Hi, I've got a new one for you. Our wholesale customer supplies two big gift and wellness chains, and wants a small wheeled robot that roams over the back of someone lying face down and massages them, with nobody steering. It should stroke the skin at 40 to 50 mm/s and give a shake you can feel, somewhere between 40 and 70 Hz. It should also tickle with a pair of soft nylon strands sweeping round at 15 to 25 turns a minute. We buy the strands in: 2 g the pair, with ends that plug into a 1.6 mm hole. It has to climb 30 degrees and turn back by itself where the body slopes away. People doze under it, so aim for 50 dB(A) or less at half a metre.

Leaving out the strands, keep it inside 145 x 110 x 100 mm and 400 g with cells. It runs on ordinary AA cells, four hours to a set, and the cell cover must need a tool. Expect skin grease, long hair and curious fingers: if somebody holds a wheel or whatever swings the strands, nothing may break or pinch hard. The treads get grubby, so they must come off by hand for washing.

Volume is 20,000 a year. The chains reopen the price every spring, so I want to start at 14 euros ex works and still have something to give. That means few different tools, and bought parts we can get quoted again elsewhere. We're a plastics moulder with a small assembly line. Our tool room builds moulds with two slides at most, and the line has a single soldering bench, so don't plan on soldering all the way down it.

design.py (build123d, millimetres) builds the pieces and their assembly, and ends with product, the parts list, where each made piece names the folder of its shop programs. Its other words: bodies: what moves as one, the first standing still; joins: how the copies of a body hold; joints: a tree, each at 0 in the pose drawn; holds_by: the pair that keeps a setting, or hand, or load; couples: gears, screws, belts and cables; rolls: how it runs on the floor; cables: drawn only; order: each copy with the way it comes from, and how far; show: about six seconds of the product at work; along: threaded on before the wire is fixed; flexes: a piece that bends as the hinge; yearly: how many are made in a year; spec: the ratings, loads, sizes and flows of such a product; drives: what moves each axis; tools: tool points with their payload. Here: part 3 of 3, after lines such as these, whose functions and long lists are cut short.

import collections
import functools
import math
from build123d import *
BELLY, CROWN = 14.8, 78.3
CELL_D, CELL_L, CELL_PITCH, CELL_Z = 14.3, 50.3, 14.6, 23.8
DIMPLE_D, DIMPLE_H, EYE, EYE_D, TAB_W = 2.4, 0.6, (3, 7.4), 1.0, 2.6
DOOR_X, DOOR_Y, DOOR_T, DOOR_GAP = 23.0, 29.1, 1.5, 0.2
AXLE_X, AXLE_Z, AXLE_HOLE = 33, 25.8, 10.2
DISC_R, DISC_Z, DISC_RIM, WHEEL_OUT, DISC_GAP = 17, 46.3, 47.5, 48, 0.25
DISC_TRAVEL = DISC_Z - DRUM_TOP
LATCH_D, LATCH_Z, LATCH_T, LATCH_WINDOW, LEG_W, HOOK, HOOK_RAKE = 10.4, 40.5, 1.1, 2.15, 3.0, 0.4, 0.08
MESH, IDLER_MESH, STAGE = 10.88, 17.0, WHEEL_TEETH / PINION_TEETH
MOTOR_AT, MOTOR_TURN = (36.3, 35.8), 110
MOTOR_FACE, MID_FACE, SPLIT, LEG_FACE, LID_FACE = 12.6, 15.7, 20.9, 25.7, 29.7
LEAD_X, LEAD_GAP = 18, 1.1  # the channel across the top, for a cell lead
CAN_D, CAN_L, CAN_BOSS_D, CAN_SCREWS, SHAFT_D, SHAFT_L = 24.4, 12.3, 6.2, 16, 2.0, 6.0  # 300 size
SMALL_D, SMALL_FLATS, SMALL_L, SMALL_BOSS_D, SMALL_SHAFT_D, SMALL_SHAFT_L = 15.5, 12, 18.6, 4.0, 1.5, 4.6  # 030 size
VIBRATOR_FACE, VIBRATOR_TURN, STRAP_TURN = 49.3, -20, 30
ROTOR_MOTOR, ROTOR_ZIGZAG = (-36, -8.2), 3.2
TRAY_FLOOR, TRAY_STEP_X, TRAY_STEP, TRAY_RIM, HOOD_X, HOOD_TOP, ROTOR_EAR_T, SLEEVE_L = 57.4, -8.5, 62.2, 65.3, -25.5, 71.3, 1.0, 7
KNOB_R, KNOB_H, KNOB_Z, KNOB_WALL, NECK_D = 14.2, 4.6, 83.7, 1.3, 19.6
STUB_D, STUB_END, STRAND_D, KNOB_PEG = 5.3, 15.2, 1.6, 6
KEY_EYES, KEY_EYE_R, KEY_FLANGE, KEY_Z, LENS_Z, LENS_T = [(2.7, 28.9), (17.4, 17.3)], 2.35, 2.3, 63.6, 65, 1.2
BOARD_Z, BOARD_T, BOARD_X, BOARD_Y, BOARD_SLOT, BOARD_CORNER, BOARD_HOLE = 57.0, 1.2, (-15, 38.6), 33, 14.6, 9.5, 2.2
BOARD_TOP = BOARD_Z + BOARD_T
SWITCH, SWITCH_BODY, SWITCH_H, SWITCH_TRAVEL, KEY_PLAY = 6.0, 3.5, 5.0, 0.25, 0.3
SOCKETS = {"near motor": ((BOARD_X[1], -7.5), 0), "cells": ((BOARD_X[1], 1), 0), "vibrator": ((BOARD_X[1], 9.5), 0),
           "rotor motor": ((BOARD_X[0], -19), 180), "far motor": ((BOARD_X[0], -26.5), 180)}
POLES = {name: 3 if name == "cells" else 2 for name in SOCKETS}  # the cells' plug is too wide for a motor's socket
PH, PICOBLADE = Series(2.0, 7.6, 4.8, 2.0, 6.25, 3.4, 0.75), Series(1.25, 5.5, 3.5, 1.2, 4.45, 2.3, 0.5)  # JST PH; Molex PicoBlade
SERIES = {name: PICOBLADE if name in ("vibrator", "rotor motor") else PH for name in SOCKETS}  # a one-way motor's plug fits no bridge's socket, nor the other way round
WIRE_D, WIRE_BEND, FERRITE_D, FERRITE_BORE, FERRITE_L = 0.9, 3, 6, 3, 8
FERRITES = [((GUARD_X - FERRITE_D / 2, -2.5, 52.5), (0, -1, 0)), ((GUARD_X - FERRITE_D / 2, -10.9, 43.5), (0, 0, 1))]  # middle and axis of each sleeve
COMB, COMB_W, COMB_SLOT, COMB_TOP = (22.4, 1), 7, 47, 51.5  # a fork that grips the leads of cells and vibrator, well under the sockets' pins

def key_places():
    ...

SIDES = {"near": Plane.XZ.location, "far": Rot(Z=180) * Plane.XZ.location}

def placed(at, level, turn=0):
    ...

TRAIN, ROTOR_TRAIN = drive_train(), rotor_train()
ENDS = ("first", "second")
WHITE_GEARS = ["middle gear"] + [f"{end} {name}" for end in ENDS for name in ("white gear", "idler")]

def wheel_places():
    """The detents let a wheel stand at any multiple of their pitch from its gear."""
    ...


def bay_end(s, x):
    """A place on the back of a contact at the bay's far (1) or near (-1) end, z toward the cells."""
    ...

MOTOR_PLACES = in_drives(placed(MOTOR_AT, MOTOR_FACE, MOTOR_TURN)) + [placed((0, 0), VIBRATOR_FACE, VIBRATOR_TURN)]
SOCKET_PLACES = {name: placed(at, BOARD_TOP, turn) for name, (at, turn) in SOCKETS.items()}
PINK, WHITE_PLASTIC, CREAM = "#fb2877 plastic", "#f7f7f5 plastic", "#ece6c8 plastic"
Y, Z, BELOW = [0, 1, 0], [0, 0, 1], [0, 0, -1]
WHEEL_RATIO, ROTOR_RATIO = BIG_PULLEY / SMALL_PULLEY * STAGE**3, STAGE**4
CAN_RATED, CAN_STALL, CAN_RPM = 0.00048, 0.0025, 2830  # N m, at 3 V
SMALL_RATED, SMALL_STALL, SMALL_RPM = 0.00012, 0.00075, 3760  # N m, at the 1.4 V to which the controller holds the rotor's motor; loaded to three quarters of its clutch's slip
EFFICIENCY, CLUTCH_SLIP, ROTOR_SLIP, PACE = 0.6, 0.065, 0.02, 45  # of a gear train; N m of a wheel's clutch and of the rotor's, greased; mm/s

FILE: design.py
def made(name, material, finish, **more):
    return {name: {"folder": name.lower().replace(" ", "_"), "material": material, "finish": finish, **more}}


def copies(name, first, last=None):
    return [f"{name}-{k}" for k in range(first, (last or first) + 1)]


def put(names, way, travel, **more):
    return {"put": names if isinstance(names, list) else [names], "from": way, "travel": travel, **more}


def hinge(name, at, axis):
    return {"name": name, "type": "hinge", "on": "frame", "moves": name, "at": list(at), "axis": axis}


def drive(joint, motor, k, ratio, rated, stall, rpm, slip=math.inf):
    gain = ratio * EFFICIENCY if ratio > 1 else 1
    return {"joint": joint, "by": [f"{motor}-{k}", f"{motor} shaft-{k}"], "rated": round(min(rated * gain, 0.75 * slip), 5), "peak": round(min(stall * gain, slip), 4), "speed": round(6 * rpm / ratio)}


def drive_unit(k, side):
    """Bodies, joints, couples, joins and assembly steps of the near (0) or far (1) drive unit."""
    out, inward = [0, 2 * k - 1, 0], [0, 1 - 2 * k, 0]
    one = lambda name: f"{name}-{k + 1}"
    gears = dict(zip(WHITE_GEARS, copies("White gear", 5 * k + 1, 5 * k + 5)), pulley=one("Pulley gear"))
    for e, end in enumerate(ENDS):
        gears[f"{end} black gear"], gears[f"{end} wheel"] = f"Black gear-{2 * k + e + 1}", f"Output gear-{2 * k + e + 1}"
    bodies = {f"{side} {name}": [copy] for name, copy in gears.items()}
    bodies[f"{side} first black gear"].append(one("Encoder disc"))
    bodies[f"{side} motor"] = [one("Motor shaft"), one("Motor pulley")]
    joints = [hinge(f"{side} {name}", (SIDES[side] * placed(at, level + 1)).position, Y) for name, (at, level, _) in {**TRAIN, "motor": (MOTOR_AT, MOTOR_FACE, 0)}.items()]
    chain = [("first wheel", 0), ("first idler", -1), ("first white gear", -1), ("first black gear", -STAGE), ("middle gear", -STAGE),
             ("second black gear", -1 / STAGE), ("second white gear", -1 / STAGE), ("second idler", -1), ("second wheel", -1)]
    meshes = [(b, a, ratio) for (a, _), (b, ratio) in zip(chain, chain[1:])] + [("pulley", "middle gear", -STAGE)]
    couples = [{"follows": f"{side} {a}", "drive": f"{side} {b}", "ratio": ratio, "between": [gears[a], gears[b]]} for a, b, ratio in meshes]
    couples.append({"follows": f"{side} motor", "drive": f"{side} pulley", "between": [one("Motor pulley"), one("Pulley gear")], "belt": one("Belt")})
    pins = copies("Gear pin", 6 * k + 1, 6 * k + 6) + [one("Pulley pin")] + copies("Axle pin", 2 * k + 1, 2 * k + 2)
    # The pins, here and in the rotor's case, are only pushed in, and lid or hub keeps them there
    joins = [[pin, one("Drive case"), "press"] for pin in pins] + [[one("Motor pulley"), one("Motor shaft"), "press"], [one("Encoder disc"), gears["first black gear"], "press"]]
    stops, springs, bends = [], [], []
    for n, end in enumerate(ENDS, 2 * k + 1):  # a wheel and its gear move as one, though the clutch between them slips when the wheel is held
        wheel, button = f"{side} {end} wheel", f"{side} {end} release"
        hub, disc, latch = (f"Wheel {name}-{n}" for name in ("hub", "disc", "latch"))
        seat, top = (list((wheel_places()[n - 1] * Pos(Z=z)).position) for z in (LATCH_Z + LATCH_T, DISC_Z))
        bodies[wheel] += [f"Clutch hub-{n}", hub, f"Tyre-{n}", latch]
        bodies[button] = [disc]
        joins += [[latch, f"Clutch hub-{n}", "snap"], [disc, hub, "snap"]]
        joints.append({"name": button, "type": "slide", "on": wheel, "moves": button, "at": top, "axis": inward, "range": [0, DISC_TRAVEL]})
        stops += [{"joint": button, "at": at, "between": [disc, hub]} for at in (0, DISC_TRAVEL)]
        springs.append({"copy": f"Disc spring-{n}", "from": [wheel, seat], "to": [button, top]})
        bends.append([latch, disc])
    pair = lambda name: [gears[f"{end} {name}"] for end in ENDS]
    # The belt is an endless ring that is stretched by a tenth over its pulleys
    steps = [{"put": [one("Drive case")]}, put(pins, out, 20), put([one("Motor"), one("Motor shaft")], inward, 15), put(copies("Motor screw", 2 * k + 1, 2 * k + 2), out, 20),
             put(one("Motor pulley"), out, 20), put(one("Pulley gear"), out, 20), {"put": [one("Belt")], "in_place": "wound"}, put(gears["middle gear"], out, 20),
             *[put(pair(name), out, 20) for name in ("black gear", "white gear", "idler", "wheel")], put(copies("Clutch hub", 2 * k + 1, 2 * k + 2), out, 20),
             put(one("Encoder disc"), out, 20), put(one("Drive lid"), out, 20), put(copies("Case screw", 2 * k + 1, 2 * k + 2), inward, 20), put(one("Lid screw"), out, 15)]
    # The tyre is stretched over the hub's bead; the disc snaps in last, and shuts in latch and spring
    wheels = [step for n in (2 * k + 1, 2 * k + 2) for step in (
        {"group": f"wheel {n}", "steps": [{"put": [f"Wheel hub-{n}"]}, put(f"Tyre-{n}", out, 12), *[put(f"{name}-{n}", out, 18) for name in ("Wheel latch", "Disc spring", "Wheel disc")]]},
        put(f"@wheel {n}", out, 20))]
    return dict(bodies=bodies, joints=joints, couples=couples, joins=joins, stops=stops, springs=springs, bends=bends, wheels=wheels,
                steps=[{"group": f"{side} drive", "steps": steps}, put(f"@{side} drive", Z, 50)])


def wire(colour, way, socket, pole):
    """A lead from its terminal, in straight runs and round bends, into an outer pole of a plug."""
    series = SERIES[socket]
    plug = SOCKET_PLACES[socket] * Pos(series.plug_out, pole * (POLES[socket] - 1) * series.pitch / 2, series.high / 2)
    points = [Vector(p) for p in way]
    if SOCKETS[socket][1] == 0:  # from under the board, round its closed end
        points += [(plug * Pos(WIRE_BEND + 0.2, 0, points[-1].Z - plug.position.Z)).position, (plug * Pos(X=WIRE_BEND + 0.2)).position]
    points.append(plug.position)
    runs = [(b - a).normalized() for a, b in zip(points, points[1:])]
    through = [(points[0], runs[0])]
    for corner, into, out in zip(points[1:], runs, runs[1:]):
        back = WIRE_BEND * math.tan(math.radians(into.get_angle(out)) / 2)
        through += [(corner - into * back, into), (corner + out * back, out)]
    through.append((points[-1], runs[-1]))
    return {"d": WIRE_D, "finish": f"{colour} plastic", "through": [["frame", [round(v, 2) for v in p], [round(v, 3) for v in w]] for p, w in through]}


def motor_lead(k, pole, straight):
    outlet = MOTOR_PLACES[k] * Pos(CAN_D / 2 + 0.4, pole * WIRE_D * 0.6, -CAN_L + 1.4)
    return outlet.position, (outlet * Pos(X=straight)).position


def cell_lead(s):
    """From the solder tab up between drive and tub, over the drive through its channel, and down through the fork."""
    eye, top, y = (bay_end(s, CELL_PITCH) * Pos(-EYE[0], EYE[1])).position, BOARD_Z - 1.3, COMB[1] + s * WIRE_D / 2
    over = [(9, 31.2, top), (LEAD_X, 28, top)] if s > 0 else [(-1, -31.2, top), (LEAD_X, -30, top)]
    return [eye, (eye.X, s * 31.2, eye.Z), *over, (LEAD_X, s * 10.5, top), (18.8, y + s * 5, COMB_SLOT + 2), (18.8, y, COMB_SLOT + 2), (26, y, COMB_SLOT + 2)]


def harness():
    (lying, _), (upright, _) = FERRITES
    leads, tab = [], TRAY_FLOOR - SMALL_L - 1.4
    for colour, p in (("red", 1), ("black", -1)):
        q, pole = p * WIRE_D / 2, p * PICOBLADE.pitch / 2
        leads += [
            wire(colour, [*motor_lead(0, -p, 4.4), (35 + q, -7.5 + p, 51.5)], "near motor", p),
            wire(colour, [*motor_lead(1, p, 5), (-27.6, 7.6, lying[2] - q), (lying[0], 5.6, lying[2] - q), (lying[0], -7.8, lying[2] - q), (-26.2, -10.8, 54.8 - q), (-29.8, -16.2, 56.1 - q),
                          (-29.8 - q, -21, 58.4 - q), (-27 - q, -26.5 - p, 60.6)], "far motor", p),
            wire(colour, [*motor_lead(2, p, 7.2), (18.9, -4.6 + q, 44.2 - q), (18.6, COMB[1] + q, COMB_SLOT + 0.6), (26 - q / 2, COMB[1] + q, COMB_SLOT + 0.6), (34, 9.5 + pole, 48)], "vibrator", p),
            # The rotor's pair hangs in a short loop under its motor, so that the top shell can be held 40 mm up while it is plugged in
            wire(colour, [(ROTOR_MOTOR[0] + 6.2 * p, ROTOR_MOTOR[1], tab), (ROTOR_MOTOR[0] + 6.2 * p, ROTOR_MOTOR[1], tab - 3.4), (-36.5, -8.6 + q, 29), (-36.5, -9.4 + q, 21.5), (-26.5, upright[1] + q, 21.5),
                          (-26.5, upright[1] + q, 32), (upright[0], upright[1] + q, 37), (upright[0], upright[1] + q, 49), (-26 - q, -14.2 + q / 2, 52.4), (-26.8 - q, -15, 56.4), (-27 - q, -19 - pole, BOARD_TOP + PICOBLADE.high / 2)], "rotor motor", p)]
    return leads + [wire("red", cell_lead(-1), "cells", -1), wire("black", cell_lead(1), "cells", 1)]


UNITS = [drive_unit(k, side) for k, side in enumerate(SIDES)]
# The rotor's gear and socket move as one, though the clutch between them slips when the knob is held
ROTOR_BODIES = {"rotor": ["Rotor gear-1", "Rotor socket-1", "Knob base-1", "Knob cap-1"], "rotor third gear": ["White gear-11"], "rotor second gear": ["White gear-12"],
                "rotor first gear": ["White gear-13"], "rotor motor": ["Motor pinion-1", "Rotor motor shaft-1"]}
ROTOR_PIN_COPIES = ["Short pin-1", *copies("Gear pin", 13, 14)]
CONTACTS = ["Plus contact-1", "Minus contact-1", *copies("Bridge contact", 1, 2)]
SPRING_SEATS = ["Minus contact-1", *copies("Bridge contact", 1, 2)]
SOCKET_COPIES = [*copies("Socket", 1, 2), *copies("Small socket", 1, 2), "Cell socket-1"]
PLUG_COPIES = [*copies("Plug", 1, 2), *copies("Small plug", 1, 2), "Cell plug-1"]
BOARD_PARTS = [*copies("Tactile switch", 1, 2), *SOCKET_COPIES, *copies("Photo interrupter", 1, 2)]
CAN_MOTOR = "brushed DC motor, 300 size, knurled shaft, 1.5 to 6 V; at 3 V 0.48 mN m at 2830 rpm and 0.1 A, stall 2.5 mN m at 0.39 A"
SMALL_MOTOR = "brushed DC motor, 030 size, knurled shaft, 1 to 6 V; at 3 V 0.35 mN m at 7500 rpm and 0.1 A, stall 1.6 mN m at 0.35 A"
TACTILE = "tactile switch 6 x 6 x 5 with return dome, 1.6 N, 12 V 50 mA"
KEYS = dict(zip(("power", "mode"), (at for at, _ in key_places())))


def bought(name, what, finish="zinc steel", **more):
    return {name: {"bought": what, "finish": finish, **more}}


product = {
    "name": "Back massage robot",
    "yearly": 20000,
    "pieces": {
        **made("Tub", "ABS", WHITE_PLASTIC), **made("Top shell", "ABS", PINK), **made("End panel", "ABS", PINK), **made("Dark strip", "PC", "#141414 plastic"),
        **made("Cell door", "ABS", WHITE_PLASTIC), **made("Plus contact", "brass C260", "nickel", folder="end_contact"), **made("Minus contact", "brass C260", "nickel", folder="end_contact"),
        **made("Bridge contact", "brass C260", "nickel"), **made("Contact spring", "spring steel", "nickel"),
        **made("Drive case", "ABS", CREAM), **made("Drive lid", "ABS", CREAM), **made("Motor pulley", "acetal (POM)", WHITE_PLASTIC), **made("Pulley gear", "acetal (POM)", WHITE_PLASTIC),
        **made("White gear", "acetal (POM)", WHITE_PLASTIC, folder="compound_gear"), **made("Black gear", "acetal (POM)", "black plastic", folder="compound_gear"),
        **made("Encoder disc", "acetal (POM)", "black plastic"), **made("Output gear", "acetal (POM)", WHITE_PLASTIC), **made("Clutch hub", "acetal (POM)", WHITE_PLASTIC),
        **made("Wheel hub", "ABS", WHITE_PLASTIC), **made("Tyre", "silicone", "#f3f1e4 rubber"), **made("Wheel disc", "ABS", WHITE_PLASTIC),
        **made("Wheel latch", "ABS", "#8a8c8e plastic", flexible=True), **made("Disc spring", "stainless steel 304", "steel"),
        **made("Vibrator bracket", "steel DC01", "nickel"), **made("Eccentric weight", "brass C260", "brass"),

        **made("Rotor case", "ABS", CREAM), **made("Rotor lid", "ABS", CREAM), **made("Motor pinion", "acetal (POM)", WHITE_PLASTIC), **made("Rotor gear", "acetal (POM)", WHITE_PLASTIC),
        **made("Rotor socket", "acetal (POM)", WHITE_PLASTIC), **made("Crown collar", "ABS", WHITE_PLASTIC), **made("Knob base", "ABS", PINK), **made("Knob cap", "ABS", PINK),
        **made("Power lens", "PC", "clear"), **made("Mode lens", "PC", "clear"), **made("Power key", "ABS", PINK), **made("Mode key", "ABS", PINK),
        **made("Main board", "FR4", "green"),
        "Cell": {"bought": "CELL AA", "grams": 23},
        **bought("Motor", CAN_MOTOR, material="steel", grams=21.6, threads=[{"male": False, "d": 1.6, "pitch": 0.35, "from": [s * CAN_SCREWS / 2, 0, 0], "to": [s * CAN_SCREWS / 2, 0, -2.6]} for s in (1, -1)]),
        **bought("Motor shaft", CAN_MOTOR, "steel", material="steel", grams=0.4),
        **bought("Rotor motor", SMALL_MOTOR, material="steel", grams=10.7), **bought("Rotor motor shaft", SMALL_MOTOR, "steel", material="steel", grams=0.3),
        **bought("Belt", "square rubber drive belt 1 x 1 x 80", "#f0a0b8 rubber", material="rubber", grams=0.1),
        **bought("Gear pin", "ISO2338 1.5x12", "steel"), **bought("Pulley pin", "ISO2338 1.5x18", "steel"), **bought("Short pin", "ISO2338 1.5x10", "steel"), **bought("Axle pin", "ISO2338 2x14", "steel"),
        **bought("Tactile switch", TACTILE, "steel", material="plastic", grams=0.25), **bought("Switch plunger", TACTILE, "black plastic", material="plastic", grams=0.05),
        **bought("Photo interrupter", "slotted photo interrupter, 2.2 mm gap, 1.2 V 20 mA", "black plastic", material="plastic", grams=0.2),
        **bought("Socket", "JST S2B-PH-K side-entry socket, 2 poles, 2 A", WHITE_PLASTIC, material="plastic", grams=0.2),
        **bought("Plug", "JST PHR-2 keyed plug, 2 poles, 2 A", WHITE_PLASTIC, material="plastic", grams=0.1),
        **bought("Small socket", "Molex PicoBlade 53048-0210 side-entry socket, 1.25 mm pitch, 2 poles, 1 A", CREAM, material="plastic", grams=0.1),
        **bought("Small plug", "Molex PicoBlade 51021-0200 keyed plug, 1.25 mm pitch, 2 poles, 1 A", CREAM, material="plastic", grams=0.05),
        **bought("Cell socket", "JST S3B-PH-K side-entry socket, 3 poles, 2 A", WHITE_PLASTIC, material="plastic", grams=0.25),
        **bought("Cell plug", "JST PHR-3 keyed plug, 3 poles, the middle one empty, 2 A", WHITE_PLASTIC, material="plastic", grams=0.1),
        **bought("Ferrite", "ferrite sleeve bead 6 x 3 x 8", "black plastic", material="ferrite", grams=0.8),
        **bought("Motor screw", "ISO7045 M1.6x3"), **bought("Vibrator screw", "ISO7045 M1.6x2.5"), **bought("Door screw", "ISO7045 M2x6"), **bought("Door insert", "INSERT M2x3", "brass"),
        **{name: {"bought": f"TAPPING {size}", "finish": "zinc steel"} for name, size in (
            ("Shell screw", "2x30"), ("Case screw", "2x8"), ("Drive screw", "2x8"), ("Bracket screw", "2x6"), ("Rotor screw", "2x6"),
            ("Lid screw", "1.7x5"), ("Board screw", "1.7x5"), ("Key screw", "1.7x6"))},
    },
    "bodies": {"frame": ["Tub-1"], **UNITS[0]["bodies"], **UNITS[1]["bodies"], **ROTOR_BODIES, "vibrator": ["Motor shaft-3", "Eccentric weight-1"],
               **{f"{name} key": [f"Switch plunger-{k}", f"{name.title()} key-1"] for k, name in enumerate(KEYS, 1)}},
    "joins": [
        *UNITS[0]["joins"], *UNITS[1]["joins"],
        # Panels, collar, ferrites and knob cap are cemented
        *[[piece, "Tub-1", "glue"] for piece in copies("End panel", 1, 2) + copies("Ferrite", 1, 2)], ["Cell door-1", "Tub-1", "snap"], ["Door insert-1", "Tub-1", "press"],
        *[[plate, "Tub-1", "press"] for plate in CONTACTS], *[[f"Contact spring-{k}", plate, "solder"] for k, plate in enumerate(SPRING_SEATS, 1)],
        ["Eccentric weight-1", "Motor shaft-3", "press"], *[[pin, "Rotor case-1", "press"] for pin in ROTOR_PIN_COPIES],
        ["Rotor motor-1", "Rotor case-1", "glue"], ["Motor pinion-1", "Rotor motor shaft-1", "press"], ["Crown collar-1", "Top shell-1", "glue"],
        ["Knob base-1", "Rotor socket-1", "snap"], ["Knob cap-1", "Knob base-1", "glue"],
        # The vibrator's screws, steel on steel, go in with threadlocker. The drive motors' screws clamp ABS, which that would crack: they come with a dry nylon patch
        *[[screw, "Motor-3", "glue"] for screw in copies("Vibrator screw", 1, 2)],
        *[[f"{name.title()} key-1", f"Switch plunger-{k}", "rests"] for k, name in enumerate(KEYS, 1)],
        *[[part, "Main board-1", "solder"] for part in BOARD_PARTS], *[[plug, socket, "press"] for plug, socket in zip(PLUG_COPIES, SOCKET_COPIES)],
    ],
    "joints": [*UNITS[0]["joints"], *UNITS[1]["joints"], hinge("vibrator", (0, 0, VIBRATOR_FACE), Z),
               *[hinge(name, (*at, level + 1), Z) for name, (at, level, _) in zip(ROTOR_BODIES, ROTOR_TRAIN)],
               *[{"name": f"{name} key", "type": "slide", "on": "frame", "moves": f"{name} key", "at": [*at, LENS_Z + 4], "axis": BELOW, "range": [0, SWITCH_TRAVEL],
                  "flexes": f"{name.title()} key-1", "holds_by": [f"Tactile switch-{k}", f"Switch plunger-{k}"]} for k, (name, at) in enumerate(KEYS.items(), 1)]],
    **{key: UNITS[0][key] + UNITS[1][key] for key in ("stops", "springs", "bends")},
    "couples": [*UNITS[0]["couples"], *UNITS[1]["couples"],
                *[{"follows": b, "drive": a, "ratio": -STAGE, "between": [ROTOR_BODIES[b][0], ROTOR_BODIES[a][0]]} for a, b in zip(ROTOR_BODIES, list(ROTOR_BODIES)[1:])]],
    # The encoders hold the wheels at 17 rpm, or 45 mm/s; a side's two clutches slip before its motor stalls. The rotor turns at 18 rpm under load, and its clutch slips at under a quarter of its motor's stall.
    "drives": [*[{**drive(f"{side} first wheel", "Motor", k, WHEEL_RATIO, CAN_RATED, CAN_STALL, CAN_RPM, 2 * CLUTCH_SLIP), "speed": round(math.degrees(PACE / AXLE_Z))} for k, side in enumerate(SIDES, 1)],
               drive("vibrator", "Motor", 3, 1, CAN_RATED, CAN_STALL, CAN_RPM), drive("rotor", "Rotor motor", 1, ROTOR_RATIO, SMALL_RATED, SMALL_STALL, SMALL_RPM, ROTOR_SLIP)],
    "tools": [{"on": "Knob base-1", "at": [STUB_END, 0, KNOB_Z], "payload_kg": 0.002}],
    "rolls": {"along": [1, 0, 0], "wheels": [[f"{side} {end} wheel", f"Tyre-{2 * k + e + 1}"] for k, side in enumerate(SIDES) for e, end in enumerate(ENDS)]},
    # One rail: three AA cells, 4.5 V, by the red and black leads to J2, a 1.5 A resettable fuse and a guard against reversed cells.
    # J2 alone has three poles, so the cells' plug fits no motor's socket. Its two leads run apart, in the drives' channels and the tub's fork, clear of all pins.
    # The controller pulses the rail to a mean of 3 V (1.4 V for the rotor) and runs three motors at once at most: 0.3 A running, 1.2 A with these three stalled.
    # A 3 V regulator on the board (20 mA) feeds the controller, the accelerometer, which are soldered to it.
    # Near motor: bridge Q10 to Q15, J1. Far motor: bridge Q20 to Q25, J5. Vibrator: transistor Q1, J3. Rotor motor: transistor Q2, J4.
    # J1 and J5 are JST PH, 2 A; J3 and J4, whose pin 2 is the rail, are PicoBlade, 1 A. Like sockets have like pins, and lie at opposite ends of the board.
    # Each pair is 0.13 mm2 and carries 0.4 A at stall. The power key stops all drives: the controller opens every transistor and sleeps. There are no brakes.
    "cables": harness(),
    "order": [
        {"put": ["Tub-1"]}, put("Door insert-1", Z, 45),
        *[step for k, plate in enumerate(SPRING_SEATS, 1) for step in (
            {"group": f"contact {k}", "steps": [{"put": [plate]}, put(f"Contact spring-{k}", [0, 1 if k == 2 else -1, 0], 6)]}, put(f"@contact {k}", BELOW, 20))],
        put("Plus contact-1", BELOW, 20),  # the cells' leads are now soldered to the two tabs, which stand free in the open tub
        put(copies("End panel", 1, 2), BELOW, 35), put(copies("Dark strip", 1, 2), Z, 30),
        *UNITS[0]["steps"], *UNITS[1]["steps"], put(copies("Drive screw", 1, 4), Z, 20),
        # The weight is pressed on while an anvil can still stand under the motor's shaft
        {"group": "vibrator", "steps": [{"put": ["Motor-3", "Motor shaft-3"]}, put("Vibrator bracket-1", Z, 20), put(copies("Vibrator screw", 1, 2), Z, 10), put("Eccentric weight-1", Z, 10)]},
        put("@vibrator", Z, 30), put(copies("Bracket screw", 1, 2), Z, 30),
        {"group": "board", "steps": [{"put": ["Main board-1"]}, *[put([f"Tactile switch-{k}", f"Switch plunger-{k}"], Z, 10) for k in (1, 2)], put(SOCKET_COPIES, Z, 10), put(BOARD_PARTS[-2:], BELOW, 10)]},
        # Each ferrite is threaded on its pair before the plug is fitted, and is laid in its seat with it
        put("Ferrite-1", Z, 20), put("@board", Z, 20), put(copies("Board screw", 1, 4), Z, 15),
        put(["Plug-1", "Small plug-1", "Cell plug-1"], [1, 0, 0], 7), put("Plug-2", [-1, 0, 0], 7),
        {"group": "top", "steps": [
            {"put": ["Top shell-1"]}, put("Crown collar-1", Z, 5), put(["Power lens-1", "Mode lens-1"], BELOW, 45), put(["Power key-1", "Mode key-1"], BELOW, 45), put(copies("Key screw", 1, 4), BELOW, 45),
            {"group": "rotor drive", "steps": [
                {"put": ["Rotor case-1"]}, put(ROTOR_PIN_COPIES, Z, 15), put(["Rotor motor-1", "Rotor motor shaft-1"], BELOW, 15), put("Motor pinion-1", Z, 15),
                *[put(f"White gear-{k}", Z, 15) for k in (13, 12, 11)], put("Rotor socket-1", Z, 15), put("Rotor gear-1", Z, 15), put("Rotor lid-1", Z, 15)]},
            put("@rotor drive", BELOW, 55), put(copies("Rotor screw", 1, 4), BELOW, 45)]},
        put("Ferrite-2", Z, 25), put("Small plug-2", [-1, 0, 0], 7), put("@top", Z, 50), put(copies("Shell screw", 1, 5), BELOW, 55),
        *UNITS[0]["wheels"], *UNITS[1]["wheels"], *[put(cell, BELOW, 20) for cell in copies("Cell", 1, 3)],
        put("Cell door-1", BELOW, 20, turn={"at": [0, -DOOR_Y, BELLY], "axis": [1, 0, 0], "angle": -27}), put("Door screw-1", BELOW, 15),
        {"group": "knob", "steps": [{"put": ["Knob base-1"]}, put("Knob cap-1", Z, 8)]}, put("@knob", Z, 12),
    ],
    "show": [
        {"move": {"power key": SWITCH_TRAVEL}, "seconds": 0.2},
        {"move": {"power key": 0}, "light": True, "seconds": 0.2},
        {"move": {"roll": 2.4 * PACE, "vibrator": 3960}, "seconds": 2.4, "steady": True},
        {"move": {"mode key": SWITCH_TRAVEL}, "seconds": 0.2},
        {"move": {"mode key": 0}, "seconds": 0.2},
        {"move": {"roll": -0.5 * PACE, "rotor": 360}, "seconds": 3.4, "steady": True},
    ],
    "spec": {"size": [128, 96, 88.5], "grams": 330, "volts": 4.5, "watts": 1.4, "run_hours": 4},
}
